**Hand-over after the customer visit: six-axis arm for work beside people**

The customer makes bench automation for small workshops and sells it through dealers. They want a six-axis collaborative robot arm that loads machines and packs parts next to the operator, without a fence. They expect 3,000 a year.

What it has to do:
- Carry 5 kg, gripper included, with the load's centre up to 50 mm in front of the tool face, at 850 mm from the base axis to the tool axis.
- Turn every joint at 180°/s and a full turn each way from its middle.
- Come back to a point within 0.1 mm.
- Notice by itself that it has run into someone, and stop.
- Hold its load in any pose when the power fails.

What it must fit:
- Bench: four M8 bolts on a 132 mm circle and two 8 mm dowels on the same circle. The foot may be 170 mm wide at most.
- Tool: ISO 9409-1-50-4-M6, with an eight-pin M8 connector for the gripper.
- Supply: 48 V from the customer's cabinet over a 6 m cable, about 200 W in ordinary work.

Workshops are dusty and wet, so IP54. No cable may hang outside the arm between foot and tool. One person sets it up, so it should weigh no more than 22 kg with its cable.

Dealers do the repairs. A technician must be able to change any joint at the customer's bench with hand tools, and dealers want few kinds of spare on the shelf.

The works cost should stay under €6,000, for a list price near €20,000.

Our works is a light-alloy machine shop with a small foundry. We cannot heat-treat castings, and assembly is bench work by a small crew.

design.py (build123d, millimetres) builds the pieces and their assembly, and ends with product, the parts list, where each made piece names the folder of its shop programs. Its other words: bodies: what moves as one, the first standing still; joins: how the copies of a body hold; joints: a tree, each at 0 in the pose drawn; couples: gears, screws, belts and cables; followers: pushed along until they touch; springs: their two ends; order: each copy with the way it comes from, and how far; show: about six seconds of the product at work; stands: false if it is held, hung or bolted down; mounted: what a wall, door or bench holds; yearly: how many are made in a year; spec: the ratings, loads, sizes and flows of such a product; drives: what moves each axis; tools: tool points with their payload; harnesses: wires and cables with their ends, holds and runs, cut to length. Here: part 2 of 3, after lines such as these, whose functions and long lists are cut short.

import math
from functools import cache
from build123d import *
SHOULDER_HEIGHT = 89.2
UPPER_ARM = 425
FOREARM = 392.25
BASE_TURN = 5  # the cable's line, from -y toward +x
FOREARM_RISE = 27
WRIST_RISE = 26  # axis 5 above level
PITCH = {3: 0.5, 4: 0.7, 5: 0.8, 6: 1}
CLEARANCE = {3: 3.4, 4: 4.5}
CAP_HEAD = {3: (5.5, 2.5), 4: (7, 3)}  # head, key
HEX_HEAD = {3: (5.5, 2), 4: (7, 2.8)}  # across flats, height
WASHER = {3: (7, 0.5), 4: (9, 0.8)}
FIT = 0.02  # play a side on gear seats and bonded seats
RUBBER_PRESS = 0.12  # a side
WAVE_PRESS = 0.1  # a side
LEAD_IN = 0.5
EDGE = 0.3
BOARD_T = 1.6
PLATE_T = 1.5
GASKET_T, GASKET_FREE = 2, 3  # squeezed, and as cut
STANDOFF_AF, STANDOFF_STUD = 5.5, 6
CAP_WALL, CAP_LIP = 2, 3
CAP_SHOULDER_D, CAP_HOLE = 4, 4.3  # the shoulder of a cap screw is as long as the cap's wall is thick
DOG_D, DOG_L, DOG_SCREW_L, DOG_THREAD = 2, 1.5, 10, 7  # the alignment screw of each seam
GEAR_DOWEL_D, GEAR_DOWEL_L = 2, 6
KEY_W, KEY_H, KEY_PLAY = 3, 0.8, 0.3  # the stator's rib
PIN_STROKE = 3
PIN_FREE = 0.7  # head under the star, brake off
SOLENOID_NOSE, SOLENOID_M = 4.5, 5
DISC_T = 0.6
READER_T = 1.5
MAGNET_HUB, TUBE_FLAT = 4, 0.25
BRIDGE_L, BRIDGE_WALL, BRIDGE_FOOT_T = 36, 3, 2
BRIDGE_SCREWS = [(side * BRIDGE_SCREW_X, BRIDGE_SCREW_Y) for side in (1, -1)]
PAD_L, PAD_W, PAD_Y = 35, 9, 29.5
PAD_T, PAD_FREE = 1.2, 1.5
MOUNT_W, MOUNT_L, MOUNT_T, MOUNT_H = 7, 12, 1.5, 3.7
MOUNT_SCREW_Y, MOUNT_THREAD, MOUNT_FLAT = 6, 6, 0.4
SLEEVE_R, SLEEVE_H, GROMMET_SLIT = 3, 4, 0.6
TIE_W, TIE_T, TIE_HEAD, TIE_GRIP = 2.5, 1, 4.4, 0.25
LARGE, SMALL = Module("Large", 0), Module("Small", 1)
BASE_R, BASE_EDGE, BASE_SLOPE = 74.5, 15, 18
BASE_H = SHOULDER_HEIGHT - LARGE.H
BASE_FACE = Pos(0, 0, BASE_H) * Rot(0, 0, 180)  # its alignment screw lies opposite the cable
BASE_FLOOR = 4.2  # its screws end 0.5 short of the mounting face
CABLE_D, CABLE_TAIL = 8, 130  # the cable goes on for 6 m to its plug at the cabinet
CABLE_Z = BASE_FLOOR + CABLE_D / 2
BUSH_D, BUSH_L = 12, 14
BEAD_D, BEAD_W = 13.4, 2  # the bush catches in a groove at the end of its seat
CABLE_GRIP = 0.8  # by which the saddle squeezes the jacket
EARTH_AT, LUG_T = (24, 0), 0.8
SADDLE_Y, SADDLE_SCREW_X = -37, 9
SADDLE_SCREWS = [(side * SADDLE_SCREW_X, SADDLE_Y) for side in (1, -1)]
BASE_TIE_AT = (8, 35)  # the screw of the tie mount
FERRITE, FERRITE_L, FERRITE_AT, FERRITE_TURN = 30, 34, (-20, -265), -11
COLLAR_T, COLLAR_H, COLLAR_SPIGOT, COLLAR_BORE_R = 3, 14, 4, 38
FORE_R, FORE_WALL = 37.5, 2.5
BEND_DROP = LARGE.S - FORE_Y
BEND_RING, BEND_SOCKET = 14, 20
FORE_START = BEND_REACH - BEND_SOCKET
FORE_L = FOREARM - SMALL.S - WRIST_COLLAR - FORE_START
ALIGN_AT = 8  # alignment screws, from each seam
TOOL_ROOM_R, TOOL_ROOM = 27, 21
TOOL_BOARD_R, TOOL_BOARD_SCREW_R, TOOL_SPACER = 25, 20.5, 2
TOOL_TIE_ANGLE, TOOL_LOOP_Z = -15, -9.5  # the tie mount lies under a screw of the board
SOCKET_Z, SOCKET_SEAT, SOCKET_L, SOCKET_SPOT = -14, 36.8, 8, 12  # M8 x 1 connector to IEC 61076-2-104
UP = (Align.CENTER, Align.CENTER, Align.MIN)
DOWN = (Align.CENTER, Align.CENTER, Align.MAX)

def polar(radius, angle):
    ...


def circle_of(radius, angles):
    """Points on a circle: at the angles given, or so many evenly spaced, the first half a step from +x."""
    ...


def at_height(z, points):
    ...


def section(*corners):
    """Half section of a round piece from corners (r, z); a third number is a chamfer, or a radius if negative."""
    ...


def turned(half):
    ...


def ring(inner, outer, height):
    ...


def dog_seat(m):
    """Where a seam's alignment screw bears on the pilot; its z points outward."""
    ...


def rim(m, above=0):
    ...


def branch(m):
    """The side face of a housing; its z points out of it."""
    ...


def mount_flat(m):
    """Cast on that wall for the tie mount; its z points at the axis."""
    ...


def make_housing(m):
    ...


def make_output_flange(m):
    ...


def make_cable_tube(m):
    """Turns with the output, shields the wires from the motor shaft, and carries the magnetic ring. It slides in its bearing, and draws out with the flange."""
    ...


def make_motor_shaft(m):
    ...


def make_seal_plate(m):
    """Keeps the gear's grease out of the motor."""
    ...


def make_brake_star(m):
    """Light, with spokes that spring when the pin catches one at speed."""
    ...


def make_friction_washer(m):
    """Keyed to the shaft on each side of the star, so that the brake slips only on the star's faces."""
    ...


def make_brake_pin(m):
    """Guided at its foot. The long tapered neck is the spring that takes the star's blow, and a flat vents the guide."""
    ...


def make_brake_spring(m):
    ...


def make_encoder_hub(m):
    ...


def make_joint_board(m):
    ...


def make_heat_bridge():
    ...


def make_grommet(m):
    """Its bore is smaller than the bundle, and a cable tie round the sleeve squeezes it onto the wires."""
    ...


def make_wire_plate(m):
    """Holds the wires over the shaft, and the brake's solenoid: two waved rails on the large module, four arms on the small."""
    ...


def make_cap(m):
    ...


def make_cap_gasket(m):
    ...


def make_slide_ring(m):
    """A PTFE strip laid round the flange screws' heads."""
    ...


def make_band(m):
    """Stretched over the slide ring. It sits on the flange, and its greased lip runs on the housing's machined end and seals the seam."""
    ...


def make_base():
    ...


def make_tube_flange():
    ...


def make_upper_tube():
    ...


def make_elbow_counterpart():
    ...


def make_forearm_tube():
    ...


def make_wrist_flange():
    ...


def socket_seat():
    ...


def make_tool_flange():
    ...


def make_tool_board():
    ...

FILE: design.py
# ======================================================================== Bought parts


def raceway(m):
    """The square channel of the crossed rollers."""
    r, z, half = m.SPLINE_R + 0.15, (m.RACE_Z + m.BRIM_Z) / 2, m.ROLLER * 0.72
    return section((r - half, z), (r, z - half), (r + half, z), (r, z + half))


def o_ring_groove(m, bore):
    middle = (bore + m.CORD) / 2
    return ring(middle - 0.7 * m.CORD, middle + 0.7 * m.CORD, 0.8 * m.CORD)


def make_circular_spline(m):
    """The gear's output: toothed ring and inner race."""
    with BuildPart() as spline:
        revolve(section((m.MESH_R + 0.1, m.SPLINE_Z), (m.SPLINE_R, m.SPLINE_Z, LEAD_IN), (m.SPLINE_R, m.BRIM_Z), (m.MESH_R + 1.5, m.BRIM_Z),
                        (m.MESH_R + 1.5, m.RACE_Z), (m.MESH_R + 0.1, m.RACE_Z)), Axis.Z)
        revolve(raceway(m), Axis.Z, mode=Mode.SUBTRACT)
        with Locations((0, 0, m.SPLINE_Z)):
            add(o_ring_groove(m, m.OUT_RING), mode=Mode.SUBTRACT)
            with Locations(circle_of(m.OUT_SCREW_R, m.OUT_SCREWS)):
                Cylinder(m.M / 2, m.RACE_Z - m.SPLINE_Z, align=UP, mode=Mode.SUBTRACT)
    return spline.part


def make_outer_race(m):
    with BuildPart() as race:
        revolve(section((m.SPLINE_R + 0.3, m.RACE_Z), (m.GEAR_R, m.RACE_Z, EDGE), (m.GEAR_R, m.BRIM_Z), (m.SPLINE_R + 0.3, m.BRIM_Z)), Axis.Z)
        revolve(raceway(m), Axis.Z, mode=Mode.SUBTRACT)
        with Locations(circle_of(m.GEAR_SCREW_R, m.GEAR_SCREWS)):
            Hole(CLEARANCE[m.M] / 2)
    return race.part


def make_crossed_rollers(m):
    with BuildPart() as rollers:
        with Locations((0, 0, (m.RACE_Z + m.BRIM_Z) / 2)):
            for start, lean in ((0, 45), (360 / m.ROLLERS, -45)):
                with PolarLocations(m.SPLINE_R + 0.15, m.ROLLERS // 2, start_angle=start):
                    Cylinder(m.ROLLER / 2, m.ROLLER - 0.4, rotation=(0, lean, 0))
    return rollers.part


def make_flexspline(m):
    bore, wall, mouth, brim = m.MESH_R - 0.9, m.MESH_R - 0.4, m.SPLINE_Z + 1, m.SPLINE_R + 1
    with BuildPart() as hat:
        revolve(section((bore, mouth), (m.MESH_R, mouth), (m.MESH_R, m.RACE_Z), (wall, m.RACE_Z + 1), (wall, m.GEAR_TOP - 1.2), (brim, m.GEAR_TOP - 1.2), (brim, m.BRIM_Z),
                        (m.GEAR_R, m.BRIM_Z), (m.GEAR_R, m.GEAR_TOP, EDGE), (brim, m.GEAR_TOP), (brim, m.GEAR_TOP - 0.7), (bore, m.GEAR_TOP - 0.7)), Axis.Z)
        with Locations((0, 0, m.GEAR_TOP - 0.8 * m.CORD)):
            add(o_ring_groove(m, m.BRIM_RING), mode=Mode.SUBTRACT)
        with Locations(circle_of(m.GEAR_SCREW_R, m.GEAR_SCREWS)):
            Hole(CLEARANCE[m.M] / 2)
        with Locations(m.DOWEL_AT):
            Hole(GEAR_DOWEL_D / 2 + FIT)
    return hat.part


def make_wave_generator(m):
    """The oval cam with its flexible bearing."""
    with BuildPart() as cam:
        with BuildSketch(Plane.XY.offset(m.SPLINE_Z + 1.5)):
            Ellipse(m.MESH_R - 1, m.MESH_R * 0.98 - 1)
        extrude(amount=m.RACE_Z - m.SPLINE_Z - 2)
        with Locations((0, 0, m.SPLINE_Z)):
            Cylinder(m.CAM_R + 1.2, m.CAM_TOP - m.SPLINE_Z, align=UP)
        Hole(m.CAM_R)
    return cam.part


def make_stator_stack(m):
    with BuildPart() as stack:
        add(ring(m.GAP_R, m.STATOR_R, m.STACK))
        with PolarLocations(m.GAP_R, m.SLOTS):
            Box(2.4, 1.2, m.STACK, align=UP, mode=Mode.SUBTRACT)
        with Locations((0, -m.STATOR_R)):
            Box(KEY_W, 2 * KEY_H, m.STACK, align=UP)
    return stack.part


def make_stator_windings(m):
    inner, outer, tall = m.GAP_R + 1.3, m.STATOR_R - 2.2, m.END_TURNS
    with BuildPart() as windings:
        for root, end in ((0, -tall), (m.STACK, m.STACK + tall)):
            revolve(section((inner, root), (outer, root), (outer, end, 1), (inner, end, 1)), Axis.Z)
    return windings.part


def make_rotor(m):
    outer = m.GAP_R - 0.6
    with BuildPart() as rotor:
        with Locations((0, 0, -2)):
            add(turned(section((m.ROTOR_BORE_R, 0, 0.8), (outer, 0), (outer, m.STACK + 4), (m.ROTOR_BORE_R, m.STACK + 4))))
            with PolarLocations(outer, m.POLES):  # between the magnets
                Box(5, 0.6, m.STACK + 4, align=UP, mode=Mode.SUBTRACT)
    return rotor.part


def make_inner_ring(bore, outer, width):
    land, middle, track = bore + 0.37 * (outer - bore), width / 2, 0.2 * (outer - bore)
    return turned(section((bore, 0, EDGE), (land, 0), (land, middle - track), (land - track, middle), (land, middle + track), (land, width), (bore, width, EDGE)))


def make_outer_ring(bore, outer, width):
    lip, land, middle, track = bore + 0.37 * (outer - bore) + 0.05, bore + 0.55 * (outer - bore), width / 2, 0.2 * (outer - bore)
    return turned(section((lip, EDGE), (land, EDGE), (land, 0), (outer, 0, EDGE), (outer, width, EDGE), (land, width), (land, width - EDGE), (lip, width - EDGE),
                          (lip, middle + track), (lip - track, middle), (lip, middle - track)))


def make_lip_seal(m):
    shaft, outer, w = m.LAND_R - RUBBER_PRESS, m.SEAL_R + RUBBER_PRESS, m.SEAL_W
    return turned(section((shaft, 0.6), (shaft + 1.2, 0.6), (shaft + 1.6, w - 1.2), (outer - 1.2, w - 1.2), (outer - 1.2, 0), (outer, 0), (outer, w, LEAD_IN), (shaft + 0.6, w), (shaft, 1.2)))


def make_o_ring(bore, cord):
    with BuildPart() as o_ring:
        Torus((bore + cord) / 2, cord / 2)
    return o_ring.part


def make_wave_washer(inner, outer, thickness, height):
    """Its crests stand a little into the faces that they press on."""
    middle = (height - thickness) / 2
    edges = [Edge.make_spline([(*polar(r, a), middle + polar(middle + WAVE_PRESS, 3 * a)[0]) for a in range(0, 360, 10)], periodic=True) for r in (inner, outer)]
    with BuildPart() as washer:
        extrude(Face.make_surface_from_curves(*edges), amount=thickness, dir=(0, 0, 1))
    return washer.part


def make_circlip(m):
    with BuildPart() as clip:
        with BuildSketch():
            with Locations((0, 0.2 * m.CLIP_B)):
                Circle(m.GROOVE_R + 0.8 * m.CLIP_B)
            Rectangle(2.5 * m.CLIP_LUG, 2 * m.GROOVE_R, align=(Align.CENTER, Align.MAX))
            Circle(m.GROOVE_R + m.CLIP_LUG, mode=Mode.INTERSECT)
            Circle(m.GROOVE_R, mode=Mode.SUBTRACT)
            Rectangle(0.85 * m.CLIP_LUG, 2 * m.GROOVE_R, align=(Align.CENTER, Align.MAX), mode=Mode.SUBTRACT)
            with Locations([(side * 0.85 * m.CLIP_LUG, -m.GROOVE_R - 0.35 * m.CLIP_LUG) for side in (1, -1)]):
                Circle(0.2 * m.CLIP_LUG, mode=Mode.SUBTRACT)
        extrude(amount=m.CLIP_T)
    return clip.part


def make_solenoid(m):
    """Tubular, hung by its threaded nose; z = 0 is its shoulder."""
    nose, outer, bore, pole = SOLENOID_M / 2, m.SOLENOID_D / 2, m.PLUNGER_D / 2 + 0.05, 5 - m.SOLENOID_L
    return turned(section((1.05, -m.SOLENOID_L), (outer, -m.SOLENOID_L, LEAD_IN), (outer, 0), (nose, 0), (nose, SOLENOID_NOSE), (1.05, SOLENOID_NOSE),
                          (1.05, -1), (bore, -1), (bore, pole), (1.05, pole)))


def make_plunger(m):
    """Drawn in, with the brake off. Its tail can be pushed by hand."""
    tip, pole, shoulder, tail = m.STAR_Z - PIN_FREE - m.PLATE_Z, 5 - m.SOLENOID_L, -1 - PIN_STROKE, SOLENOID_NOSE + 0.5
    return turned(section((0, tip), (1, tip), (1, pole), (m.PLUNGER_D / 2, pole), (m.PLUNGER_D / 2, shoulder), (1, shoulder), (1, tail), (0, tail)))


def make_gap_pad():
    with BuildPart() as pad:
        Box(PAD_L, PAD_W, PAD_FREE, align=UP)
    return pad.part


def make_gear_dowel():
    """ISO 8734."""
    return turned(section((0, 0), (GEAR_DOWEL_D / 2, 0, EDGE), (GEAR_DOWEL_D / 2, GEAR_DOWEL_L, EDGE), (0, GEAR_DOWEL_L)))


def make_reader():
    with BuildPart() as chip:
        Box(4, 5, READER_T, align=UP)
    return chip.part


def make_grommet_tie():
    """Drawn tight and cut off; z = 0 is the middle of its strap."""
    inner = SLEEVE_R - TIE_GRIP
    with BuildPart() as tie:
        Cylinder(inner + TIE_T, TIE_W)
        with Locations((0, inner + 0.8 * TIE_T)):
            Box(TIE_HEAD, 3.4, TIE_HEAD, align=(Align.CENTER, Align.MIN, Align.CENTER))
        Hole(inner)
    return tie.part


def make_standoff(length):
    with BuildPart() as standoff:
        with BuildSketch():
            RegularPolygon(STANDOFF_AF / 2, 6, major_radius=False, rotation=30)
        extrude(amount=length)
        Cylinder(1.5, STANDOFF_STUD, align=DOWN)
        with Locations((0, 0, length)):
            Cylinder(1.5, min(STANDOFF_STUD, length - 1), align=DOWN, mode=Mode.SUBTRACT)
    return standoff.part


def make_cap_screw(d, length, washer=False):
    """ISO 4762; with a captive washer, z = 0 is the washer's underside."""
    (head, key), lift = CAP_HEAD[d], WASHER[d][1] if washer else 0
    with BuildPart() as screw:
        revolve(section((0, lift - length), (d / 2, lift - length), (d / 2, lift), (head / 2, lift), (head / 2, lift + d, d / 10), (0, lift + d)), Axis.Z)
        if washer:
            Cylinder(WASHER[d][0] / 2, lift, align=UP)
        with BuildSketch(Plane.XY.offset(lift + d)):
            RegularPolygon(key / 2, 6, major_radius=False)
        extrude(amount=-0.55 * d, mode=Mode.SUBTRACT)
    return screw.part


def make_flange_screw(m):
    """ISO 4017 with a captive washer."""
    (flats, height), (washer, lift) = HEX_HEAD[m.M], WASHER[m.M]
    with BuildPart() as screw:
        Cylinder(m.M / 2, m.SCREW_L - lift, align=DOWN)
        Cylinder(washer / 2, lift, align=UP)
        with BuildSketch(Plane.XY.offset(lift)):
            RegularPolygon(flats / 2, 6, major_radius=False)
        extrude(amount=height)
    return screw.part


def make_button_screw(length, shoulder=0):
    """ISO 7380 M3, or that head over a shoulder."""
    with BuildPart() as screw:
        revolve(section((0, -length), (1.5, -length), (1.5, 0), (2.85, 0), (2.85, 0.3), (2.3, 1.05), (1.3, 1.65), (0, 1.65)), Axis.Z)
        if shoulder:
            Cylinder(CAP_SHOULDER_D / 2, shoulder, align=DOWN)
        with BuildSketch(Plane.XY.offset(1.65)):
            RegularPolygon(1, 6, major_radius=False)
        extrude(amount=-1, mode=Mode.SUBTRACT)
    return screw.part


def make_set_screw(length):
    """ISO 4026 M3."""
    with BuildPart() as screw:
        Cylinder(1.5, length, align=DOWN)
        with BuildSketch():
            RegularPolygon(0.75, 6, major_radius=False)
        extrude(amount=-2, mode=Mode.SUBTRACT)
    return screw.part


def make_dog_screw():
    """ISO 4028 M3; z = 0 is the shoulder behind its point."""
    dog, top = DOG_D / 2 - FIT, DOG_SCREW_L - DOG_L
    with BuildPart() as screw:
        revolve(section((0, -DOG_L), (dog, -DOG_L, 0.2), (dog, 0), (1.5, 0), (1.5, top), (0, top)), Axis.Z)
        with BuildSketch(Plane.XY.offset(top)):
            RegularPolygon(0.75, 6, major_radius=False)
        extrude(amount=-2, mode=Mode.SUBTRACT)
    return screw.part


def make_solenoid_nut():
    """ISO 4035 M5."""
    with BuildPart() as nut:
        with BuildSketch():
            RegularPolygon(4, 6, major_radius=False, rotation=30)
            Circle(SOLENOID_M / 2, mode=Mode.SUBTRACT)
        extrude(amount=2.5)
    return nut.part


def make_tool_socket():
    with BuildPart() as socket:
        revolve(section((0, -SOCKET_L), (4, -SOCKET_L), (4, 10, EDGE), (2.8, 10), (2.8, 5), (0, 5)), Axis.Z)
        with BuildSketch():
            RegularPolygon(5, 6, major_radius=False)
        extrude(amount=3)
        with Locations(at_height(5, [(0, 0), *circle_of(1.8, 7)])):
            Cylinder(0.3, 4, align=UP)
    return socket.part


def make_cable_bush():
    bore, outer, bead = CABLE_D / 2 - RUBBER_PRESS, BUSH_D / 2 + 2 * RUBBER_PRESS, BEAD_W - BUSH_L
    return turned(section((bore, -BUSH_L), (BEAD_D / 2, -BUSH_L, 1), (BEAD_D / 2, bead), (outer, bead), (outer, 1.5, -1), (bore, 1.5)))


def make_cable_saddle():
    """Clamps the cable's jacket, and the screen folded back over it, on the bare floor of the base."""
    height = CABLE_D - CABLE_GRIP
    with BuildPart() as saddle:
        with BuildSketch(Plane.XZ):
            SlotOverall(2 * (height + LUG_T), CABLE_D + 2 * LUG_T, rotation=90)
            Rectangle(2 * SADDLE_SCREW_X + 8, 2 * LUG_T)
            SlotOverall(2 * height, CABLE_D, rotation=90, mode=Mode.SUBTRACT)
        extrude(amount=4, both=True)
        split(bisect_by=Plane.XY, keep=Keep.TOP)
        with Locations((SADDLE_SCREW_X, 0), (-SADDLE_SCREW_X, 0)):
            Hole(CLEARANCE[3] / 2)
    return saddle.part


def make_tie_mount():
    """The wires run along y, over the bridge at its origin."""
    with BuildPart() as mount:
        with Locations((0, MOUNT_SCREW_Y / 2)):
            Box(MOUNT_W, MOUNT_L, MOUNT_T, align=UP)
        Box(3, 5.6, MOUNT_H, align=UP)
        with Locations((0, 0, MOUNT_T)):
            Box(3, 3, 1.2, align=UP, mode=Mode.SUBTRACT)
        with Locations((0, MOUNT_SCREW_Y)):
            Hole(1.6)
    return mount.part


def make_ferrite():
    with BuildPart() as ferrite:
        Box(FERRITE, FERRITE, FERRITE_L)
        chamfer(ferrite.edges().filter_by(Axis.Z), 6)
        Hole(CABLE_D / 2)
    return ferrite.part


# ======================================================================== Where everything stands

X, Y, Z = Vector(1, 0, 0), Vector(0, 1, 0), Vector(0, 0, 1)


def frame(origin, z, y):
    return Location(Plane(origin, x_dir=y.cross(z), z_dir=z))


def point(place, x=0, y=0, z=0):
    return [round(v, 4) for v in (place * Pos(x, y, z)).position]


def way(place, x=0, y=0, z=0):
    return [round(v, 6) for v in (place * Pos(x, y, z)).position - place.position]


def rising(angle):
    run, rise = polar(1, angle)
    return Vector(run, 0, rise)


def copies(piece, count=1, batch=0):
    return [f"{piece}-{batch * count + k + 1}" for k in range(count)]


class ArmJoint:
    """A module in the arm: where its housing and its output stand, and the links that they belong to."""

    def __init__(j, number, name, m, case, out, case_link, out_link):
        j.number, j.name, j.m, j.case, j.out, j.case_link, j.out_link = number, name, m, case, out, case_link, out_link

    def all(j, piece, count):
        return copies(f"{j.m.NAME} {piece}", count, j.number % 3)

    def one(j, piece):
        """Pieces that both sizes share have a capital."""
        return f"{piece}-{j.number + 1}" if piece[0].isupper() else j.all(piece, 1)[0]

    def each(j, *pieces):
        return [j.one(piece) for piece in pieces]


FORE_WAY, WRIST_WAY, TOOL_WAY = rising(FOREARM_RISE), rising(WRIST_RISE), rising(WRIST_RISE - 90)
ELBOW_AT = Vector(0, LARGE.S, SHOULDER_HEIGHT + UPPER_ARM)
WRIST_1_AT = ELBOW_AT - Y * BEND_DROP + FORE_WAY * FOREARM
WRIST_2_AT = WRIST_1_AT + Y * (SMALL.H + SMALL.S)
WRIST_3_AT = WRIST_2_AT + WRIST_WAY * (SMALL.H + SMALL.S)

BASE = Rot(0, 0, BASE_TURN)
BEND = frame(ELBOW_AT, Y, Y.cross(FORE_WAY))
CASES = [frame(Z * BASE_H, Z, Y), frame(Vector(0, LARGE.S, SHOULDER_HEIGHT), Y, Z), frame(ELBOW_AT, Y, -Z), frame(WRIST_1_AT + Y * SMALL.H, -Y, -FORE_WAY),
         frame(WRIST_2_AT + WRIST_WAY * SMALL.H, -WRIST_WAY, -Y), frame(WRIST_3_AT + TOOL_WAY * SMALL.H, -TOOL_WAY, -WRIST_WAY)]
SIDES = [case * branch(LARGE if k < 3 else SMALL).location for k, case in enumerate(CASES)]
TOOL = frame(CASES[5].position, -TOOL_WAY, Y)
FORE_TUBE = frame(ELBOW_AT - Y * BEND_DROP + FORE_WAY * FORE_START, FORE_WAY, FORE_WAY.cross(Y))
ALIGN_SCREWS = [FORE_TUBE * Pos(0, -r, z) * Rot(90, 0, 0) for r, z in ((FORE_R + 3, BEND_SOCKET - ALIGN_AT), (FORE_R - 0.1, FORE_L - ALIGN_AT))]
BUSH = BASE * Pos(0, -BASE_R, CABLE_Z) * Rot(90, 0, 0)
FERRITE_PLACE = Pos(*FERRITE_AT, FERRITE / 2) * Rot(0, 0, FERRITE_TURN) * Rot(90, 0, 0)
TOOL_BOARD = TOOL * Pos(0, 0, TOOL_SPACER - TOOL_ROOM)
BASE_MOUNT = BASE * Pos(*BASE_TIE_AT, BASE_FLOOR) * Rot(0, 0, -90) * Pos(0, -MOUNT_SCREW_Y)
TOOL_MOUNT = TOOL_BOARD * Pos(TOOL_BOARD_SCREW_R, 0, BOARD_T) * Rot(0, 0, TOOL_TIE_ANGLE) * Pos(0, -MOUNT_SCREW_Y)
ON_MOUNT = Pos(0, MOUNT_SCREW_Y, MOUNT_T)

JOINTS = [
    ArmJoint(0, "base", LARGE, CASES[0], BASE * BASE_FACE, "shoulder link", "foot"),
    ArmJoint(1, "shoulder", LARGE, CASES[1], SIDES[0], "upper arm", "shoulder link"),
    ArmJoint(2, "elbow", LARGE, CASES[2], BEND, "upper arm", "forearm"),
    ArmJoint(3, "wrist 1", SMALL, CASES[3], SIDES[4], "forearm", "first wrist link"),
    ArmJoint(4, "wrist 2", SMALL, CASES[4], SIDES[5], "first wrist link", "second wrist link"),
    ArmJoint(5, "wrist 3", SMALL, CASES[5], TOOL, "second wrist link", "tool"),
]
SEAMS = [  # from the base to the tool
    (LARGE, JOINTS[0].out, "foot"), (LARGE, SIDES[0], "shoulder link"), (LARGE, SIDES[1], "upper arm"), (LARGE, SIDES[2], "upper arm"), (LARGE, BEND, "forearm"),
    (SMALL, SIDES[3], "forearm"), (SMALL, SIDES[4], "first wrist link"), (SMALL, SIDES[5], "second wrist link"), (SMALL, TOOL, "tool")]
SEAM_SCREWS = [seam * dog_seat(m) for m, seam, _ in SEAMS]


def in_cases(m, piece, z=0, spots=((0, 0),)):
    """A copy at each spot in each housing of that size."""
    return [j.case * Pos(x, y, z) * piece for j in JOINTS if j.m is m for x, y in spots]


def on_outputs(m, piece, z=0, spots=((0, 0),)):
    return [j.out * Pos(x, y, z) * piece for j in JOINTS if j.m is m for x, y in spots]


def at_seams(m, piece, spots=((0, 0),)):
    """The forearm's end has the small seam too."""
    return on_outputs(m, piece, m.FLANGE_T, spots) + [SIDES[3] * Pos(x, y, m.FLANGE_T) * piece for x, y in spots if m is SMALL]


def stacked(m, piece, heights):
    return [j.case * Pos(0, 0, z) * piece for j in JOINTS if j.m is m for z in heights]


def shaft_bearing(m):
    return m.SHAFT_R, m.BEARING_R, m.BEARING_W


def tube_bearing(m):
    return m.TUBE_R, m.STEADY_R, m.STEADY_W


def make_preload_spring(m):
    """Under the front bearing's outer ring. It is stronger than the wave generator's peak thrust of 120 or 40 N, so the rear bearing stays on its lip both ways."""
    return make_wave_washer((m.SHAFT_R + m.BEARING_R) / 2, m.BEARING_R - 0.2, m.PRELOAD_T, m.PRELOAD)


def make_brake_wave_spring(m):
    return make_wave_washer(m.SHAFT_R + 0.15, m.SHIM_R, m.WAVE_T, m.WAVE_H)


def make_shim(m):
    return ring(m.SHAFT_R + 0.05, m.SHIM_R, m.SHIM_T)


def make_encoder_disc(m):
    return ring(m.DISC_BORE_R, m.DISC_R, DISC_T)


def make_encoder_ring(m):
    """It slides down the tube onto a gauge foil on its reader, and its set screw locks it there, on the tube's flat; the foil is then drawn out."""
    bore, hub, top = m.TUBE_R, m.TUBE_R + MAGNET_HUB, m.MAGNET_T + m.MAGNET_HUB_L
    with BuildPart() as encoder_ring:
        revolve(section((bore, 0, EDGE), (m.MAGNET_R, 0), (m.MAGNET_R, m.MAGNET_T), (hub, m.MAGNET_T), (hub, top, EDGE), (bore, top)), Axis.Z)
        with Locations(ring_screw_seat(m)):
            Cylinder(1.5, MAGNET_HUB + 1, align=DOWN, mode=Mode.SUBTRACT)
            Cylinder(1.5, 1, align=UP, mode=Mode.SUBTRACT)
    return encoder_ring.part


def ring_screw_seat(m):
    """The set screw lies above the housing's rim, where a key reaches it."""
    return Pos(TUBE_FLAT - m.TUBE_R - MAGNET_HUB, 0, m.MAGNET_T + m.MAGNET_HUB_L / 2) * Rot(0, -90, 0)


def gasket_seat(m):
    """Drawn as cut, so it stands into the cap's rebate and the housing's rim by its squeeze."""
    return rim(m, GASKET_T / 2).offset(-GASKET_FREE / 2).location


def make_board_spacer():
    return ring(1.6, 3, TOOL_SPACER)


def posts(m):
    return circle_of(m.POST_R, m.POSTS)


def board_posts(m):
    return circle_of(m.POST_R, m.BOARD_POSTS)


def mount_seat(m):
    return mount_flat(m).location


def mount_screw_seat(m):
    return mount_seat(m) * Pos(0, MOUNT_SCREW_Y)


def disc_reader_at(m):
    return 3 - m.DISC_R, 0


def ring_reader_at(m):
    return m.MAGNET_R - 2, 0


if __name__ == "__main__":
    L, S, OVER = LARGE, SMALL, Rot(180, 0, 0)
    tube_flange, tube_screw, set_screw, button_screw = make_tube_flange(), make_cap_screw(4, 12, washer=True), make_set_screw(5), make_button_screw(6)
    nut, reader, dowel, dog_screw = make_solenoid_nut(), make_reader(), make_gear_dowel(), make_dog_screw()
    spacer, mount, tie = make_board_spacer(), make_tie_mount(), make_grommet_tie()
    ring_screw, floor_screw = make_set_screw(MAGNET_HUB), make_cap_screw(3, 5, washer=True)
    assembly = Compound(children=[
        BASE * make_base(),  # Base-1
        BUSH * make_cable_bush(),  # Cable bush-1
        FERRITE_PLACE * make_ferrite(),  # Ferrite-1
        BASE * Pos(*EARTH_AT, BASE_FLOOR + LUG_T) * floor_screw,  # Earth screw-1
        BASE * Pos(0, SADDLE_Y, BASE_FLOOR) * make_cable_saddle(),  # Cable saddle-1
        *[BASE * Pos(x, y, BASE_FLOOR + LUG_T) * floor_screw for x, y in SADDLE_SCREWS],  # Saddle screw
        *in_cases(L, make_housing(L)),  # Large housing
        *on_outputs(L, make_output_flange(L)),  # Large output flange
        *in_cases(L, make_cable_tube(L)),  # Large cable tube
        *on_outputs(L, OVER * make_cap_screw(L.M, L.OUT_SCREW_L), L.OUT_HEAD_Z, circle_of(L.OUT_SCREW_R, L.OUT_SCREWS)),  # Large output screw
        *on_outputs(L, make_o_ring(L.OUT_RING, L.CORD), L.SPLINE_Z + 0.4 * L.CORD),  # Large output O-ring
        *on_outputs(L, make_circular_spline(L)),  # Large circular spline
        *in_cases(L, make_outer_race(L)),  # Large outer race
        *in_cases(L, make_crossed_rollers(L)),  # Large crossed rollers
        *in_cases(L, make_flexspline(L)),  # Large flexspline
        *in_cases(L, make_wave_generator(L)),  # Large wave generator
        *in_cases(L, OVER * make_cap_screw(L.M, L.GEAR_SCREW_L), L.RACE_Z, circle_of(L.GEAR_SCREW_R, L.GEAR_SCREWS)),  # Large gear screw
        *in_cases(L, make_o_ring(L.BRIM_RING, L.CORD), L.GEAR_TOP - 0.4 * L.CORD),  # Large gear O-ring
        *in_cases(L, make_seal_plate(L)),  # Large seal plate
        *in_cases(L, make_lip_seal(L), L.GEAR_TOP - L.SEAL_W),  # Large lip seal
        *in_cases(L, make_motor_shaft(L)),  # Large motor shaft
        *stacked(L, make_inner_ring(*shaft_bearing(L)), (L.SHAFT_Z, L.REAR_Z)),  # Large shaft bearing inner ring
        *stacked(L, make_outer_ring(*shaft_bearing(L)), (L.SHAFT_Z, L.REAR_Z)),  # Large shaft bearing outer ring
        *on_outputs(L, make_preload_spring(L), L.PRELOAD_Z),  # Large preload spring
        *in_cases(L, make_inner_ring(*tube_bearing(L)), L.SHAFT_TOP - L.STEADY_W),  # Large tube bearing inner ring
        *in_cases(L, make_outer_ring(*tube_bearing(L)), L.SHAFT_TOP - L.STEADY_W),  # Large tube bearing outer ring
        *in_cases(L, make_stator_stack(L), L.STACK_Z),  # Large stator
        *in_cases(L, make_stator_windings(L), L.STACK_Z),  # Large stator windings
        *in_cases(L, make_rotor(L), L.STACK_Z),  # Large rotor
        *stacked(L, make_circlip(L), L.CLIPS),  # Large circlip
        *in_cases(L, make_shim(L), L.SHIM_Z),  # Large brake shim
        *in_cases(L, make_brake_wave_spring(L), L.WAVE_Z),  # Large brake wave spring
        *stacked(L, make_friction_washer(L), L.FRICTION),  # Large friction washer
        *in_cases(L, make_brake_star(L), L.STAR_Z),  # Large brake star

        *in_cases(L, make_brake_pin(L), L.PIN_Z, [(L.PIN_X, 0)]),  # Large brake pin
        *in_cases(L, make_brake_spring(L), L.SPRING_Z, [(L.PIN_X, 0)]),  # Large brake spring
        *in_cases(L, make_solenoid(L), L.PLATE_Z, [(L.PIN_X, 0)]),  # Large brake solenoid
        *in_cases(L, make_plunger(L), L.PLATE_Z, [(L.PIN_X, 0)]),  # Large solenoid plunger
        *in_cases(L, make_encoder_hub(L)),  # Large encoder hub
        *in_cases(L, make_encoder_disc(L), L.DISC_Z),  # Large motor encoder disc
        *in_cases(L, make_encoder_ring(L), L.MAGNET_Z),  # Large output encoder ring
        *in_cases(L, make_standoff(L.LOW_POST), L.DECK, board_posts(L)),  # Large board standoff
        *in_cases(L, make_joint_board(L), L.BOARD_Z),  # Large joint board
        *in_cases(L, make_standoff(L.PLATE_POST), L.PLATE_Z - L.PLATE_POST, L.FEET or posts(L)),  # Large plate standoff
        *in_cases(L, make_wire_plate(L), L.PLATE_Z),  # Large wire plate
        *in_cases(L, make_grommet(L), L.PLATE_Z),  # Large grommet
        *in_cases(L, make_standoff(L.CAP_POST), L.POST_TOP - L.CAP_POST, posts(L)),  # Large cap standoff
        *in_cases(L, gasket_seat(L) * make_cap_gasket(L)),  # Large cap gasket
        *in_cases(L, make_cap(L)),  # Large cap
        *in_cases(L, make_button_screw(L.CAP_SCREW_L, CAP_WALL), L.POST_TOP + CAP_WALL, posts(L)),  # Large cap screw
        *at_seams(L, make_flange_screw(L), circle_of(L.SCREW_R, L.SCREWS)),  # Large flange screw
        *at_seams(L, make_slide_ring(L)),  # Large slide ring
        *at_seams(L, make_band(L)),  # Large band
        *in_cases(S, make_housing(S)),  # Small housing
        *on_outputs(S, make_output_flange(S)),  # Small output flange
        *in_cases(S, make_cable_tube(S)),  # Small cable tube
        *on_outputs(S, OVER * make_cap_screw(S.M, S.OUT_SCREW_L), S.OUT_HEAD_Z, circle_of(S.OUT_SCREW_R, S.OUT_SCREWS)),  # Small output screw
        *on_outputs(S, make_o_ring(S.OUT_RING, S.CORD), S.SPLINE_Z + 0.4 * S.CORD),  # Small output O-ring
        *on_outputs(S, make_circular_spline(S)),  # Small circular spline
        *in_cases(S, make_outer_race(S)),  # Small outer race
        *in_cases(S, make_crossed_rollers(S)),  # Small crossed rollers
        *in_cases(S, make_flexspline(S)),  # Small flexspline
        *in_cases(S, make_wave_generator(S)),  # Small wave generator
        *in_cases(S, OVER * make_cap_screw(S.M, S.GEAR_SCREW_L), S.RACE_Z, circle_of(S.GEAR_SCREW_R, S.GEAR_SCREWS)),  # Small gear screw
        *in_cases(S, make_o_ring(S.BRIM_RING, S.CORD), S.GEAR_TOP - 0.4 * S.CORD),  # Small gear O-ring
        *in_cases(S, make_seal_plate(S)),  # Small seal plate
        *in_cases(S, make_lip_seal(S), S.GEAR_TOP - S.SEAL_W),  # Small lip seal
        *in_cases(S, make_motor_shaft(S)),  # Small motor shaft
        *stacked(S, make_inner_ring(*shaft_bearing(S)), (S.SHAFT_Z, S.REAR_Z)),  # Small shaft bearing inner ring
        *stacked(S, make_outer_ring(*shaft_bearing(S)), (S.SHAFT_Z, S.REAR_Z)),  # Small shaft bearing outer ring
        *on_outputs(S, make_preload_spring(S), S.PRELOAD_Z),  # Small preload spring
        *in_cases(S, make_inner_ring(*tube_bearing(S)), S.SHAFT_TOP - S.STEADY_W),  # Small tube bearing inner ring
        *in_cases(S, make_outer_ring(*tube_bearing(S)), S.SHAFT_TOP - S.STEADY_W),  # Small tube bearing outer ring
        *in_cases(S, make_stator_stack(S), S.STACK_Z),  # Small stator
        *in_cases(S, make_stator_windings(S), S.STACK_Z),  # Small stator windings
        *in_cases(S, make_rotor(S), S.STACK_Z),  # Small rotor
        *stacked(S, make_circlip(S), S.CLIPS),  # Small circlip
        *in_cases(S, make_shim(S), S.SHIM_Z),  # Small brake shim
        *in_cases(S, make_brake_wave_spring(S), S.WAVE_Z),  # Small brake wave spring
        *stacked(S, make_friction_washer(S), S.FRICTION),  # Small friction washer
        *in_cases(S, make_brake_star(S), S.STAR_Z),  # Small brake star
        *in_cases(S, make_brake_pin(S), S.PIN_Z, [(S.PIN_X, 0)]),  # Small brake pin
        *in_cases(S, make_brake_spring(S), S.SPRING_Z, [(S.PIN_X, 0)]),  # Small brake spring
        *in_cases(S, make_solenoid(S), S.PLATE_Z, [(S.PIN_X, 0)]),  # Small brake solenoid
        *in_cases(S, make_plunger(S), S.PLATE_Z, [(S.PIN_X, 0)]),  # Small solenoid plunger
        *in_cases(S, make_encoder_hub(S)),  # Small encoder hub
        *in_cases(S, make_encoder_disc(S), S.DISC_Z),  # Small motor encoder disc
        *in_cases(S, make_encoder_ring(S), S.MAGNET_Z),  # Small output encoder ring
        *in_cases(S, make_standoff(S.LOW_POST), S.DECK, board_posts(S)),  # Small board standoff
        *in_cases(S, make_joint_board(S), S.BOARD_Z),  # Small joint board
        *in_cases(S, make_standoff(S.PLATE_POST), S.PLATE_Z - S.PLATE_POST, S.FEET or posts(S)),  # Small plate standoff
        *in_cases(S, make_wire_plate(S), S.PLATE_Z),  # Small wire plate
        *in_cases(S, make_grommet(S), S.PLATE_Z),  # Small grommet
        *in_cases(S, make_standoff(S.CAP_POST), S.POST_TOP - S.CAP_POST, posts(S)),  # Small cap standoff
        *in_cases(S, gasket_seat(S) * make_cap_gasket(S)),  # Small cap gasket
        *in_cases(S, make_cap(S)),  # Small cap
        *in_cases(S, make_button_screw(S.CAP_SCREW_L, CAP_WALL), S.POST_TOP + CAP_WALL, posts(S)),  # Small cap screw
        *at_seams(S, make_flange_screw(S), circle_of(S.SCREW_R, S.SCREWS)),  # Small flange screw
        *at_seams(S, make_slide_ring(S)),  # Small slide ring
        *at_seams(S, make_band(S)),  # Small band
        *in_cases(L, make_heat_bridge()),  # Heat bridge
        *in_cases(L, make_gap_pad(), L.BOARD_Z - PAD_T, [(0, PAD_Y)]),  # Thermal pad
        *in_cases(L, button_screw, L.DECK + BRIDGE_FOOT_T, BRIDGE_SCREWS),  # Heat bridge screw
        *[j.case * Pos(*j.m.DOWEL_AT, j.m.GEAR_TOP - 1.8) * dowel for j in JOINTS],  # Gear dowel
        *[place * dog_screw for place in SEAM_SCREWS],  # Seam alignment screw
        *[j.case * Pos(j.m.PIN_X, 0, j.m.PLATE_Z + PLATE_T) * nut for j in JOINTS],  # Solenoid nut
        *[j.case * Pos(*disc_reader_at(j.m), j.m.BOARD_Z - READER_T) * reader for j in JOINTS],  # Motor encoder reader
        *[j.case * Pos(*ring_reader_at(j.m), j.m.BOARD_TOP) * reader for j in JOINTS],  # Output encoder reader
        *[j.case * Pos(0, 0, j.m.MAGNET_Z) * ring_screw_seat(j.m) * ring_screw for j in JOINTS],  # Encoder ring screw
        *[seat * mount for seat in [j.case * mount_seat(j.m) for j in JOINTS] + [BASE_MOUNT, TOOL_MOUNT]],  # Tie mount
        *[j.case * mount_seat(j.m) * ON_MOUNT * button_screw for j in JOINTS],  # Tie mount screw
        BASE_MOUNT * ON_MOUNT * make_button_screw(5),  # Base mount screw-1
        TOOL_MOUNT * ON_MOUNT * make_button_screw(10),  # Tool mount screw-1
        *[j.case * Pos(0, 0, j.m.GRIP_Z) * tie for j in JOINTS],  # Grommet tie
        *in_cases(L, button_screw, L.BOARD_TOP, board_posts(L)),  # Large board screw
        *in_cases(S, button_screw, S.BOARD_TOP, board_posts(S)),  # Small board screw
        *in_cases(L, button_screw, L.PLATE_Z + PLATE_T, L.FEET),  # Wire plate screw
        *[side * tube_flange for side in SIDES[1:3]],  # Upper tube flange
        SIDES[1] * Pos(0, 0, COLLAR_H) * make_upper_tube(),  # Upper tube-1
        *[side * Pos(x, y, COLLAR_T) * tube_screw for side in SIDES[1:3] for x, y in circle_of(L.SCREW_R, L.SCREWS)],  # Upper tube screw
        BEND * make_elbow_counterpart(),  # Elbow counterpart-1
        FORE_TUBE * make_forearm_tube(),  # Forearm tube-1
        SIDES[3] * make_wrist_flange(),  # Wrist flange-1
        *[place * set_screw for place in ALIGN_SCREWS],  # Alignment screw
        TOOL * make_tool_flange(),  # Tool flange-1
        TOOL * socket_seat().location * make_tool_socket(),  # Tool connector-1
        TOOL_BOARD * make_tool_board(),  # Tool board-1
        *[TOOL * Pos(x, y, -TOOL_ROOM) * spacer for x, y in circle_of(TOOL_BOARD_SCREW_R, (0, 180))],  # Tool board spacer
        TOOL_BOARD * Pos(-TOOL_BOARD_SCREW_R, 0, BOARD_T) * make_button_screw(8),  # Tool board screw-1
    ])


# ======================================================================== The product

TORQUE_CONSTANT = 0.16  # of both motors: 41.5 V of back-EMF at full speed
HOLD_DUTY = 0.18  # of the solenoids, once they have pulled in
GREY, BLUE, BRIGHT = "#6b6c6b paint", "#9cc3dc plastic", "aluminium"


def made(name, material, finish, **more):
    return {name: {"folder": name.lower().replace(" ", "_"), "material": material, "finish": finish, **more}}


def bought(name, what, material=None, finish=None, grams=None, **more):
    return {name: {"bought": what, **({"material": material, "finish": finish, "grams": grams} if material else {}), **more}}


def thread(male, d, start, end, at=(0, 0), pitch=None):
    return {"male": male, "d": d, "pitch": pitch or PITCH[d], "from": [*at, start], "to": [*at, end]}


def standoff(name, length):
    return bought(name, f"male-female hexagon standoff M3 x {length} + 6, 5.5 across flats, nickel-plated brass", "brass", "nickel", round(0.22 * length, 1),
                  threads=[thread(True, 3, 0, -STANDOFF_STUD), thread(False, 3, length, max(length - STANDOFF_STUD, 1))])


def module_pieces(m):
    n, pick = m.NAME, lambda large, small: large if m is LARGE else small
    gear = f"strain wave reducer, hat type on a crossed roller bearing, size {pick(25, 14)}, 101 to 1, {pick(157, 28)} N m peak"
    motor = f"frameless servo motor {2 * m.STATOR_R:g} x {m.STACK}, 48 V, {pick(2.4, 0.42)} N m, {TORQUE_CONSTANT} N m/A, 3100 rpm"
    solenoid = (f"tubular push solenoid {m.SOLENOID_D} x {m.SOLENOID_L}, 48 V, stroke {PIN_STROKE}, holds {pick(8, 4)} N on {pick(1.5, 0.8)} W, "
                f"{pick(5, 2.2)} N at its start on a pulse of 0.1 s, {m.COIL_OHMS} ohm")
    bearing, steady = (f"sealed thin section ball bearing {code}" for code in pick(("6806, 30 x 42 x 7", "6704, 20 x 27 x 4"), ("6803, 17 x 26 x 5", "6700, 10 x 15 x 4")))
    output_threads = [thread(False, m.M, m.SPLINE_Z, m.RACE_Z, at) for at in circle_of(m.OUT_SCREW_R, m.OUT_SCREWS)]
    return {
        **made(f"{n} housing", "aluminium A356", GREY),
        **made(f"{n} output flange", "aluminium 7075-T6", BRIGHT),
        **made(f"{n} cable tube", "stainless steel 304", "ground steel"),
        **made(f"{n} seal plate", "aluminium 6061-T6", BRIGHT),
        **made(f"{n} motor shaft", "alloy steel 42CrMo4", "ground steel"),
        **made(f"{n} brake star", "steel C45", "blackened steel"),
        **made(f"{n} friction washer", "phosphor bronze", "bronze"),
        **made(f"{n} brake pin", "alloy steel 42CrMo4", "ground steel"),
        **made(f"{n} brake spring", "stainless steel 304", "bright steel"),
        **made(f"{n} encoder hub", "free-cutting steel 11SMnPb30", "blackened steel"),
        **made(f"{n} joint board", "FR4", "#12304a plastic"),
        **made(f"{n} wire plate", "aluminium 5052-H32", BRIGHT),
        **made(f"{n} cap", "PC-ABS", BLUE),
        **made(f"{n} cap gasket", "foam", "black rubber"),  # closed-cell EPDM, self-adhesive
        **made(f"{n} slide ring", "PTFE", "light grey plastic", flexible=True),
        **made(f"{n} grommet", "rubber NBR", "black rubber", flexible=True),
        **made(f"{n} band", "rubber NBR", "black rubber", flexible=True),
        **bought(f"{n} circular spline", gear, "bearing steel", "bright steel", pick(430, 115), threads=output_threads),
        **bought(f"{n} outer race", gear, "bearing steel", "grey steel", pick(490, 150)),
        **bought(f"{n} crossed rollers", gear, "bearing steel", "ground steel", pick(45, 10)),
        **bought(f"{n} flexspline", gear, "alloy steel", "bright steel", pick(115, 40)),
        **bought(f"{n} wave generator", gear, "bearing steel", "bright steel", pick(130, 28)),
        **bought(f"{n} stator", motor, "laminated silicon steel", "steel", pick(360, 80)),
        **bought(f"{n} stator windings", motor, "copper, potted", "copper", pick(190, 42)),
        **bought(f"{n} rotor", motor, "steel ring with neodymium magnets", "nickel", pick(400, 68)),
        **bought(f"{n} shaft bearing inner ring", bearing, "bearing steel", "ground steel", pick(10, 3)),
        **bought(f"{n} shaft bearing outer ring", bearing, "bearing steel", "ground steel", pick(15, 5)),
        **bought(f"{n} tube bearing inner ring", steady, "bearing steel", "ground steel", pick(2.4, 0.7)),
        **bought(f"{n} tube bearing outer ring", steady, "bearing steel", "ground steel", pick(3.5, 1.2)),
        **bought(f"{n} preload spring", f"wave spring washer for a {2 * m.BEARING_R:g} mm bearing, {pick(185, 75)} N at {m.PRELOAD} high, {pick(2.7, 1.9)} free", "spring steel", "bright steel", pick(1.9, 0.5), flexible=True),
        **bought(f"{n} lip seal", f"rotary shaft seal {2 * m.LAND_R:g} x {2 * m.SEAL_R:g} x {m.SEAL_W}, nbr", "rubber", "black rubber", pick(8, 2)),
        **bought(f"{n} output O-ring", f"ORING {m.OUT_RING}x{m.CORD}"),
        **bought(f"{n} gear O-ring", f"ORING {m.BRIM_RING}x{m.CORD}"),
        **bought(f"{n} circlip", "shaft circlip DIN 471 " + pick("30 x 1.5, groove 28.6 x 1.6", "17 x 1, groove 16.2 x 1.1"), "spring steel", "blackened spring steel", pick(3.2, 0.8)),
        **bought(f"{n} brake shim", f"shim ring {2 * m.SHAFT_R:g} x {2 * m.SHIM_R} x {m.SHIM_T}, steel, DIN 988", "steel strip, cold rolled", "steel", pick(5.3, 0.9)),
        **bought(f"{n} brake wave spring", f"wave spring washer {2 * m.SHAFT_R:g} x {2 * m.SHIM_R} x {m.WAVE_T}, {pick(220, 70)} N", "spring steel", "bright steel", pick(3.4, 0.6), flexible=True),
        **bought(f"{n} brake solenoid", solenoid, "steel and copper", "nickel", pick(18, 10), threads=[thread(True, SOLENOID_M, 0, SOLENOID_NOSE)]),
        **bought(f"{n} solenoid plunger", solenoid, "steel", "steel", pick(3.3, 1.8)),
        **bought(f"{n} motor encoder disc", f"reflective optical encoder disc {2 * m.DISC_R}", "stainless steel", "chrome", pick(3.8, 2.8)),
        **bought(f"{n} output encoder ring", f"absolute magnetic encoder ring {2 * m.MAGNET_R:g}, two tracks, on a set screw hub", "steel", "black plastic", pick(26, 11),
                 threads=[{"male": False, "d": 3, "pitch": PITCH[3], "from": point(ring_screw_seat(m)), "to": point(ring_screw_seat(m), z=-MAGNET_HUB)}]),
        **standoff(f"{n} board standoff", m.LOW_POST),
        **standoff(f"{n} plate standoff", m.PLATE_POST),
        **standoff(f"{n} cap standoff", m.CAP_POST),
        **bought(f"{n} output screw", f"ISO4762 M{m.M}x{m.OUT_SCREW_L}"),
        **bought(f"{n} gear screw", f"ISO4762 M{m.M}x{m.GEAR_SCREW_L}"),
        **bought(f"{n} board screw", "ISO7380 M3x6"),
        **bought(f"{n} cap screw", f"button head shoulder screw M3 x {m.CAP_SCREW_L - CAP_WALL}, shoulder {CAP_SHOULDER_D} x {CAP_WALL}, with a nylon patch", "stainless steel 304", "bright steel", 0.6,
                 threads=[thread(True, 3, -CAP_WALL, -m.CAP_SCREW_L)]),
        **bought(f"{n} flange screw", f"hexagon screw M{m.M} x {m.SCREW_L} with captive washer, ISO 10644", "stainless steel 304", "bright steel", pick(2.3, 1),
                 threads=[thread(True, m.M, 0, WASHER[m.M][1] - m.SCREW_L)]),
    }


FLOOR_SCREW = "socket cap screw M3 x 5 with captive washer, ISO 10644"
# The caps' screws go in dry, to 0.4 N m: their shoulders seat on the standoffs, and the plastic bears only the gasket's push. Threadlocker would crack it.
# The other screws take threadlocker, cured before the caps go on, which also seals those in the base's floor; gear and output screws are class 12.9, the former with over 3 d of thread in the casting.
# Each brake is run in for 50 turns of slip, and its shim is then chosen for 180 to 220 N m (32 to 40).
pieces = {
    **module_pieces(LARGE),
    **module_pieces(SMALL),
    **made("Base", "aluminium 6061-T6", BRIGHT),
    **made("Upper tube", "aluminium 6061-T6", BRIGHT),
    **made("Upper tube flange", "aluminium 6061-T6", BRIGHT),
    **made("Elbow counterpart", "aluminium A356", GREY),
    **made("Forearm tube", "aluminium 6061-T6", BRIGHT),
    **made("Wrist flange", "aluminium 7075-T6", BRIGHT),
    **made("Tool flange", "aluminium 6061-T6", BRIGHT),
    **made("Tool board", "FR4", "#12304a plastic"),
    **made("Heat bridge", "aluminium 6063-T6", BRIGHT),
    **bought("Thermal pad", f"soft thermal gap pad {PAD_L} x {PAD_W} x {PAD_FREE}, insulating, self-adhesive", "silicone", "grey rubber", 1.2),
    **bought("Heat bridge screw", "ISO7380 M3x6"),
    **bought("Gear dowel", f"dowel pin ISO 8734 {GEAR_DOWEL_D} x {GEAR_DOWEL_L}", "hardened steel", "ground steel", 0.15),
    **bought("Seam alignment screw", f"set screw with dog point M3 x {DOG_SCREW_L}, ISO 4028", "stainless steel 304", "bright steel", 0.4, threads=[thread(True, 3, DOG_SCREW_L - DOG_L, 0)]),
    **bought("Solenoid nut", "ISO4035 M5"),
    **bought("Motor encoder reader", "reflective optical encoder reader chip, 3.3 V", "epoxy", "black plastic", 0.1),
    **bought("Output encoder reader", "absolute magnetic encoder reader chip, 3.3 V", "epoxy", "black plastic", 0.1),
    **bought("Wire plate screw", "ISO7380 M3x6"),
    **bought("Upper tube screw", "socket cap screw M4 x 12 with captive washer, ISO 10644", "stainless steel 304", "bright steel", 2.6, threads=[thread(True, 4, 0, -11.2)]),
    **bought("Earth screw", FLOOR_SCREW, "stainless steel 304", "bright steel", 0.8, threads=[thread(True, 3, 0, -4.5)]),
    **bought("Saddle screw", FLOOR_SCREW, "stainless steel 304", "bright steel", 0.8, threads=[thread(True, 3, 0, -4.5)]),
    **bought("Cable saddle", "two-hole cable saddle clamp for an 8 mm cable", "steel", "zinc steel", 1.8),
    **bought("Encoder ring screw", "ISO4026 M3x4"),
    **bought("Alignment screw", "ISO4026 M3x5"),
    **bought("Cable bush", "strain relief bush for a 12 mm hole, round cord 8", "rubber", "black rubber", 1.3),
    **bought("Tie mount", f"screw-on cable tie mount {MOUNT_W} x {MOUNT_L}, hole 3.2, heat stabilised", "PA6", "white plastic", 0.16),
    **bought("Tie mount screw", "ISO7380 M3x6"),
    **bought("Base mount screw", "ISO7380 M3x5"),
    **bought("Tool mount screw", "ISO7380 M3x10"),
    **bought("Grommet tie", f"cable tie {TIE_W} x 100, heat stabilised", "PA6", "black plastic", 0.15, flexible=True),
    **bought("Ferrite", "clip-on cable ferrite in a hinged case, for an 8 mm cable", "ferrite and PA6", "light grey plastic", 55),
    **bought("Tool connector", "circular connector M8, 8 pins, panel, front mount, with seal and leads, 30 V, 1.5 A", "brass", "nickel", 6, threads=[thread(True, 8, 0, -SOCKET_L, pitch=1)]),
    **bought("Tool board spacer", "nylon spacer sleeve 3.2 x 6 x 2", "PA6", "white plastic", 0.05),
    **bought("Tool board screw", "ISO7380 M3x8"),
}

bodies = {
    "foot": ["Base-1", "Cable bush-1", "Earth screw-1", "Ferrite-1", "Cable saddle-1", *copies("Saddle screw", 2), "Tie mount-7", "Base mount screw-1"],
    "shoulder link": [],
    "upper arm": ["Upper tube-1", *copies("Upper tube flange", 2), *copies("Upper tube screw", 2 * len(LARGE.SCREWS))],
    "forearm": ["Elbow counterpart-1", "Forearm tube-1", "Wrist flange-1", *copies("Alignment screw", 2), *copies("Small flange screw", len(SMALL.SCREWS), 3), "Small slide ring-4", "Small band-4"],
    "first wrist link": [],
    "second wrist link": [],
    "tool": ["Tool flange-1", "Tool connector-1", "Tool board-1", *copies("Tool board spacer", 2), "Tool board screw-1", "Tie mount-8", "Tool mount screw-1"],
}
for screw, (_, _, link) in zip(copies("Seam alignment screw", len(SEAMS)), SEAMS):
    bodies[link].append(screw)
joins = [
    ["Cable bush-1", "Base-1", "press"],
    *[[flange, "Upper tube-1", "weld"] for flange in copies("Upper tube flange", 2)],  # TIG, dressed flush
    ["Forearm tube-1", "Elbow counterpart-1", "glue"],  # epoxy
    ["Wrist flange-1", "Forearm tube-1", "glue"],
]
joints, couples, drives, followers, springs = [], [], [], [], []

for j in JOINTS:
    m, n_posts = j.m, len(j.m.POSTS)
    rotor, star, pin_body, plunger_body = f"{j.name} rotor", f"{j.name} brake star", f"{j.name} brake pin", f"{j.name} plunger"
    front_outer, rear_outer = j.all("shaft bearing outer ring", 2)
    bodies[j.case_link] += [
        *j.each("housing", "outer race", "crossed rollers", "flexspline", "gear O-ring", "seal plate", "lip seal", "stator", "stator windings", "joint board",
                "wire plate", "grommet", "cap gasket", "cap", "brake spring", "brake solenoid", "Solenoid nut", "Motor encoder reader", "Output encoder reader", "Gear dowel",
                "Tie mount", "Tie mount screw", "Grommet tie"),
        rear_outer, *j.all("gear screw", m.GEAR_SCREWS), *copies("Wire plate screw", len(m.FEET), j.number),
        *[copy for piece in ("board standoff", "board screw", "plate standoff", "cap standoff", "cap screw") for copy in j.all(piece, n_posts)]]
    bodies[j.out_link] += [
        *j.each("output flange", "cable tube", "preload spring", "output O-ring", "circular spline", "tube bearing inner ring", "output encoder ring", "Encoder ring screw", "slide ring", "band"),
        front_outer, *j.all("output screw", m.OUT_SCREWS), *j.all("flange screw", len(m.SCREWS))]
    bodies[rotor] = [
        *j.each("motor shaft", "wave generator", "rotor", "tube bearing outer ring", "brake shim", "brake wave spring", "encoder hub", "motor encoder disc"),
        *j.all("shaft bearing inner ring", 2), *j.all("circlip", 2), *j.all("friction washer", 2)]
    bodies[star], bodies[pin_body], bodies[plunger_body] = j.each("brake star"), j.each("brake pin"), j.each("solenoid plunger")
    joins += [[*j.each(a, b), how] for a, b, how in (
        ("stator", "housing", "glue"), ("rotor", "motor shaft", "glue"), ("wave generator", "motor shaft", "press"), ("tube bearing outer ring", "motor shaft", "press"),
        ("lip seal", "seal plate", "press"), ("cable tube", "output flange", "glue"), ("Gear dowel", "seal plate", "press"),
        ("encoder hub", "motor shaft", "glue"), ("motor encoder disc", "encoder hub", "glue"), ("cap gasket", "cap", "glue"), ("Grommet tie", "grommet", "clamp"),
        ("Motor encoder reader", "joint board", "solder"), ("Output encoder reader", "joint board", "solder"))]
    joins += [[inner, j.one("motor shaft"), "press"] for inner in j.all("shaft bearing inner ring", 2)]
    joins += [[clip, j.one("motor shaft"), "snap"] for clip in j.all("circlip", 2)]
    if m is LARGE:
        bodies[j.case_link] += [*j.each("Heat bridge", "Thermal pad"), *copies("Heat bridge screw", 2, j.number)]
        joins.append([*j.each("Thermal pad", "Heat bridge"), "glue"])

    housing_turns = j.number < 2
    parent, child = (j.out_link, j.case_link) if housing_turns else (j.case_link, j.out_link)
    on_axis, on_pin = {"at": point(j.case, z=m.RACE_Z), "axis": way(j.case, z=1)}, {"at": point(j.case, m.PIN_X, 0, m.STAR_Z), "axis": way(j.case, z=1), "range": [0, PIN_STROKE]}
    joints += [
        {"name": j.name, "type": "hinge", "on": parent, "moves": child, **on_axis, "range": [-360, 360]},
        {"name": rotor, "type": "hinge", "on": j.case_link, "moves": rotor, **on_axis},
        {"name": star, "type": "hinge", "on": rotor, "moves": star, **on_axis, "holds_by": [j.all("friction washer", 2)[0], j.one("brake star")]},  # it slips when the pin catches it
        {"name": f"{j.name} brake", "type": "slide", "on": j.case_link, "moves": plunger_body, **on_pin},  # 0: solenoid on, brake off
        {"name": pin_body, "type": "slide", "on": j.case_link, "moves": pin_body, **on_pin}]
    couples.append({"follows": rotor, "drive": j.name, "ratio": -101 if housing_turns else 101, "between": j.each("wave generator", "flexspline" if housing_turns else "circular spline"), "unit": True})
    drives.append({"joint": j.name, "by": j.each("stator", "rotor"), "rated": 108 if m is LARGE else 11, "peak": 150 if m is LARGE else 28, "speed": 180, "brake": True})
    followers.append({"joint": pin_body, "between": j.each("brake pin", "solenoid plunger"), "toward": 1})
    springs.append({"copy": j.one("brake spring"), "from": [j.case_link, point(j.case, m.PIN_X, 0, m.SPRING_Z)], "to": [pin_body, point(j.case, m.PIN_X, 0, m.HEAD_Z)]})


def put(what, place, side, travel):
    """A step of the order: it comes along the z axis of that place, from above (1) or below (-1)."""
    return {"put": [what] if isinstance(what, str) else what, "from": way(place, z=side), "travel": travel}


def module_steps(j):
    m, n_posts, name = j.m, len(j.m.POSTS), j.name
    rear, front = (lambda what: put(what, j.case, 1, 140)), (lambda what: put(what, j.case, -1, 140))
    bearings = [list(pair) for pair in zip(j.all("shaft bearing inner ring", 2), j.all("shaft bearing outer ring", 2))]
    clips, washers = j.all("circlip", 2), j.all("friction washer", 2)
    group = lambda title, first, *steps: {"group": f"{name} {title}", "steps": [{"put": j.each(first)}, *steps]}
    brake = (*j.each("brake spring", "brake pin"), clips[0], *j.each("brake shim", "brake wave spring"), washers[0], j.one("brake star"), washers[1], clips[1])
    cooling = [{"put": j.each("Heat bridge"), "from": way(j.case, y=1), "travel": 50}, rear(copies("Heat bridge screw", 2, j.number)), rear(j.one("Thermal pad"))] if m is LARGE else []
    # A sleeve on the cable tube centres the board while its screws are tightened; the encoder ring is then set on its gauge foil.
    electrics = (*j.each("encoder hub", "motor encoder disc"), j.all("board standoff", n_posts), f"@{name} board", j.all("board screw", n_posts), f"@{name} encoder ring",
                 j.all("plate standoff", n_posts), f"@{name} plate", copies("Wire plate screw", len(m.FEET), j.number), j.all("cap standoff", n_posts), j.one("grommet"))
    anchor = [{"put": [copy], "path": [way(j.case * mount_seat(m), z=10), way(j.case, z=40)]} for copy in j.each("Tie mount", "Tie mount screw")]
    return [
        group("seal", "seal plate", front(j.one("lip seal")), rear(j.one("Gear dowel"))),
        group("gear unit", "motor shaft", rear(j.one("rotor")), rear(bearings[1]), rear(j.each("tube bearing inner ring", "tube bearing outer ring")), front(f"@{name} seal"),
              front(j.one("gear O-ring")), front(j.each("wave generator", "flexspline", "circular spline", "crossed rollers", "outer race")), front(bearings[0])),
        group("output", "output flange", rear(j.one("cable tube")), rear(j.one("preload spring"))),
        group("board", "joint board", front(j.one("Motor encoder reader")), rear(j.one("Output encoder reader"))),
        group("encoder ring", "output encoder ring", put(j.one("Encoder ring screw"), j.case * ring_screw_seat(m), 1, 15)),
        group("plate", "wire plate", front(j.each("brake solenoid", "solenoid plunger")), rear(j.one("Solenoid nut"))),
        group("module", "housing", front(j.each("stator", "stator windings")), *anchor, front(f"@{name} gear unit"), front(j.all("gear screw", m.GEAR_SCREWS)),
              front(j.one("output O-ring")), front(f"@{name} output"), front(j.all("output screw", m.OUT_SCREWS)),
              *map(rear, brake), *cooling, *[rear(what) for what in electrics if what], {"put": j.each("Grommet tie"), "in_place": "tied"}),
    ]


def keyed_on(what, m, seam, side):
    """The screw heads pass the keyholes' eyes, and a twist takes them to the stop."""
    return {**put(what, seam, side, 30), "turn": {"at": point(seam), "axis": way(seam, z=1), "angle": -side * m.TWIST}}


def aligned(seam):
    """The alignment screw clocks a seam before its flange screws are tightened."""
    return put(f"Seam alignment screw-{seam + 1}", SEAM_SCREWS[seam], 1, 20)


def with_screws(title, steps, screws, seam):
    return {"group": title, "steps": [*steps, put(screws, seam, 1, 20)]}


def flange_screws(j):
    return j.all("flange screw", len(j.m.SCREWS))


def tube_screws(end):
    """Each group of five comes in from its own side of the upper tube."""
    side = SIDES[1 + end]
    return [{"put": copies("Upper tube screw", len(LARGE.SCREWS) // 2, 2 * end + k), "path": [way(side, z=20), way(side, x=out)]} for k, out in enumerate((60, -60))]


order = [
    *[step for j in JOINTS for step in module_steps(j)],
    {"group": "upper tube", "steps": [{"put": ["Upper tube-1"]}, *[put(f"Upper tube flange-{k}", SIDES[k], -1, 20) for k in (1, 2)]]},
    with_screws("forearm tube", [{"put": ["Elbow counterpart-1"]}, put("Forearm tube-1", FORE_TUBE, 1, 40), put("Wrist flange-1", FORE_TUBE, 1, 40),
                                 *[put(f"Alignment screw-{k + 1}", place, 1, 15) for k, place in enumerate(ALIGN_SCREWS)]], flange_screws(JOINTS[2]), BEND),
    with_screws("first wrist", [{"put": ["@wrist 1 module"]}], copies("Small flange screw", len(SMALL.SCREWS), 3), SIDES[3]),
    with_screws("second wrist", [{"put": ["@wrist 2 module"]}], flange_screws(JOINTS[3]), SIDES[4]),
    with_screws("third wrist", [{"put": ["@wrist 3 module"]}], flange_screws(JOINTS[4]), SIDES[5]),
    with_screws("tool flange", [{"put": ["Tool flange-1"]}, put("Tool connector-1", TOOL * socket_seat().location, 1, 20), put(copies("Tool board spacer", 2), TOOL, 1, 40),
                                put("Tool board-1", TOOL, 1, 40), *[put(copy, TOOL, 1, 40) for copy in ("Tool board screw-1", "Tie mount-8", "Tool mount screw-1")]], flange_screws(JOINTS[5]), TOOL),
    {"put": ["Base-1"]},
    put("Cable bush-1", BUSH, 1, 30),
    put("Earth screw-1", BASE, 1, 40),
    put("Cable saddle-1", BASE, 1, 40),
    put(copies("Saddle screw", 2), BASE, 1, 40),
    put("Tie mount-7", BASE, 1, 40),
    put("Base mount screw-1", BASE, 1, 40),
    put("Ferrite-1", BASE, 1, 40),  # its hinged halves snap shut round the cable
    put(flange_screws(JOINTS[0]), BASE, 1, 20),
    keyed_on("@base module", LARGE, JOINTS[0].out, 1),
    aligned(0),
    put(flange_screws(JOINTS[1]), SIDES[0], 1, 20),
    keyed_on("@shoulder module", LARGE, SIDES[0], 1),
    aligned(1),
    put("@upper tube", SIDES[1], 1, 20),
    aligned(2),
    *tube_screws(0),
    put("@elbow module", SIDES[2], -1, 20),
    aligned(3),
    *tube_screws(1),
    *[step for k, what in enumerate(("@forearm tube", "@first wrist", "@second wrist", "@third wrist", "@tool flange"), 4) for step in (keyed_on(what, *SEAMS[k][:2], -1), aligned(k))],
    {"put": copies("Large slide ring", 3) + copies("Small slide ring", 4), "in_place": "wound"},
    {"put": copies("Large band", 3) + copies("Small band", 4), "in_place": "opened"},  # closed rings that wait on the housings and are pulled over the seams
    *[step for j in JOINTS for step in (
        {"group": f"{j.name} cap", "steps": [{"put": j.each("cap")}, put(j.one("cap gasket"), j.case, -1, 60)]},
        put(f"@{j.name} cap", j.case, 1, 60), put(j.all("cap screw", len(j.m.POSTS)), j.case, 1, 20))],
]
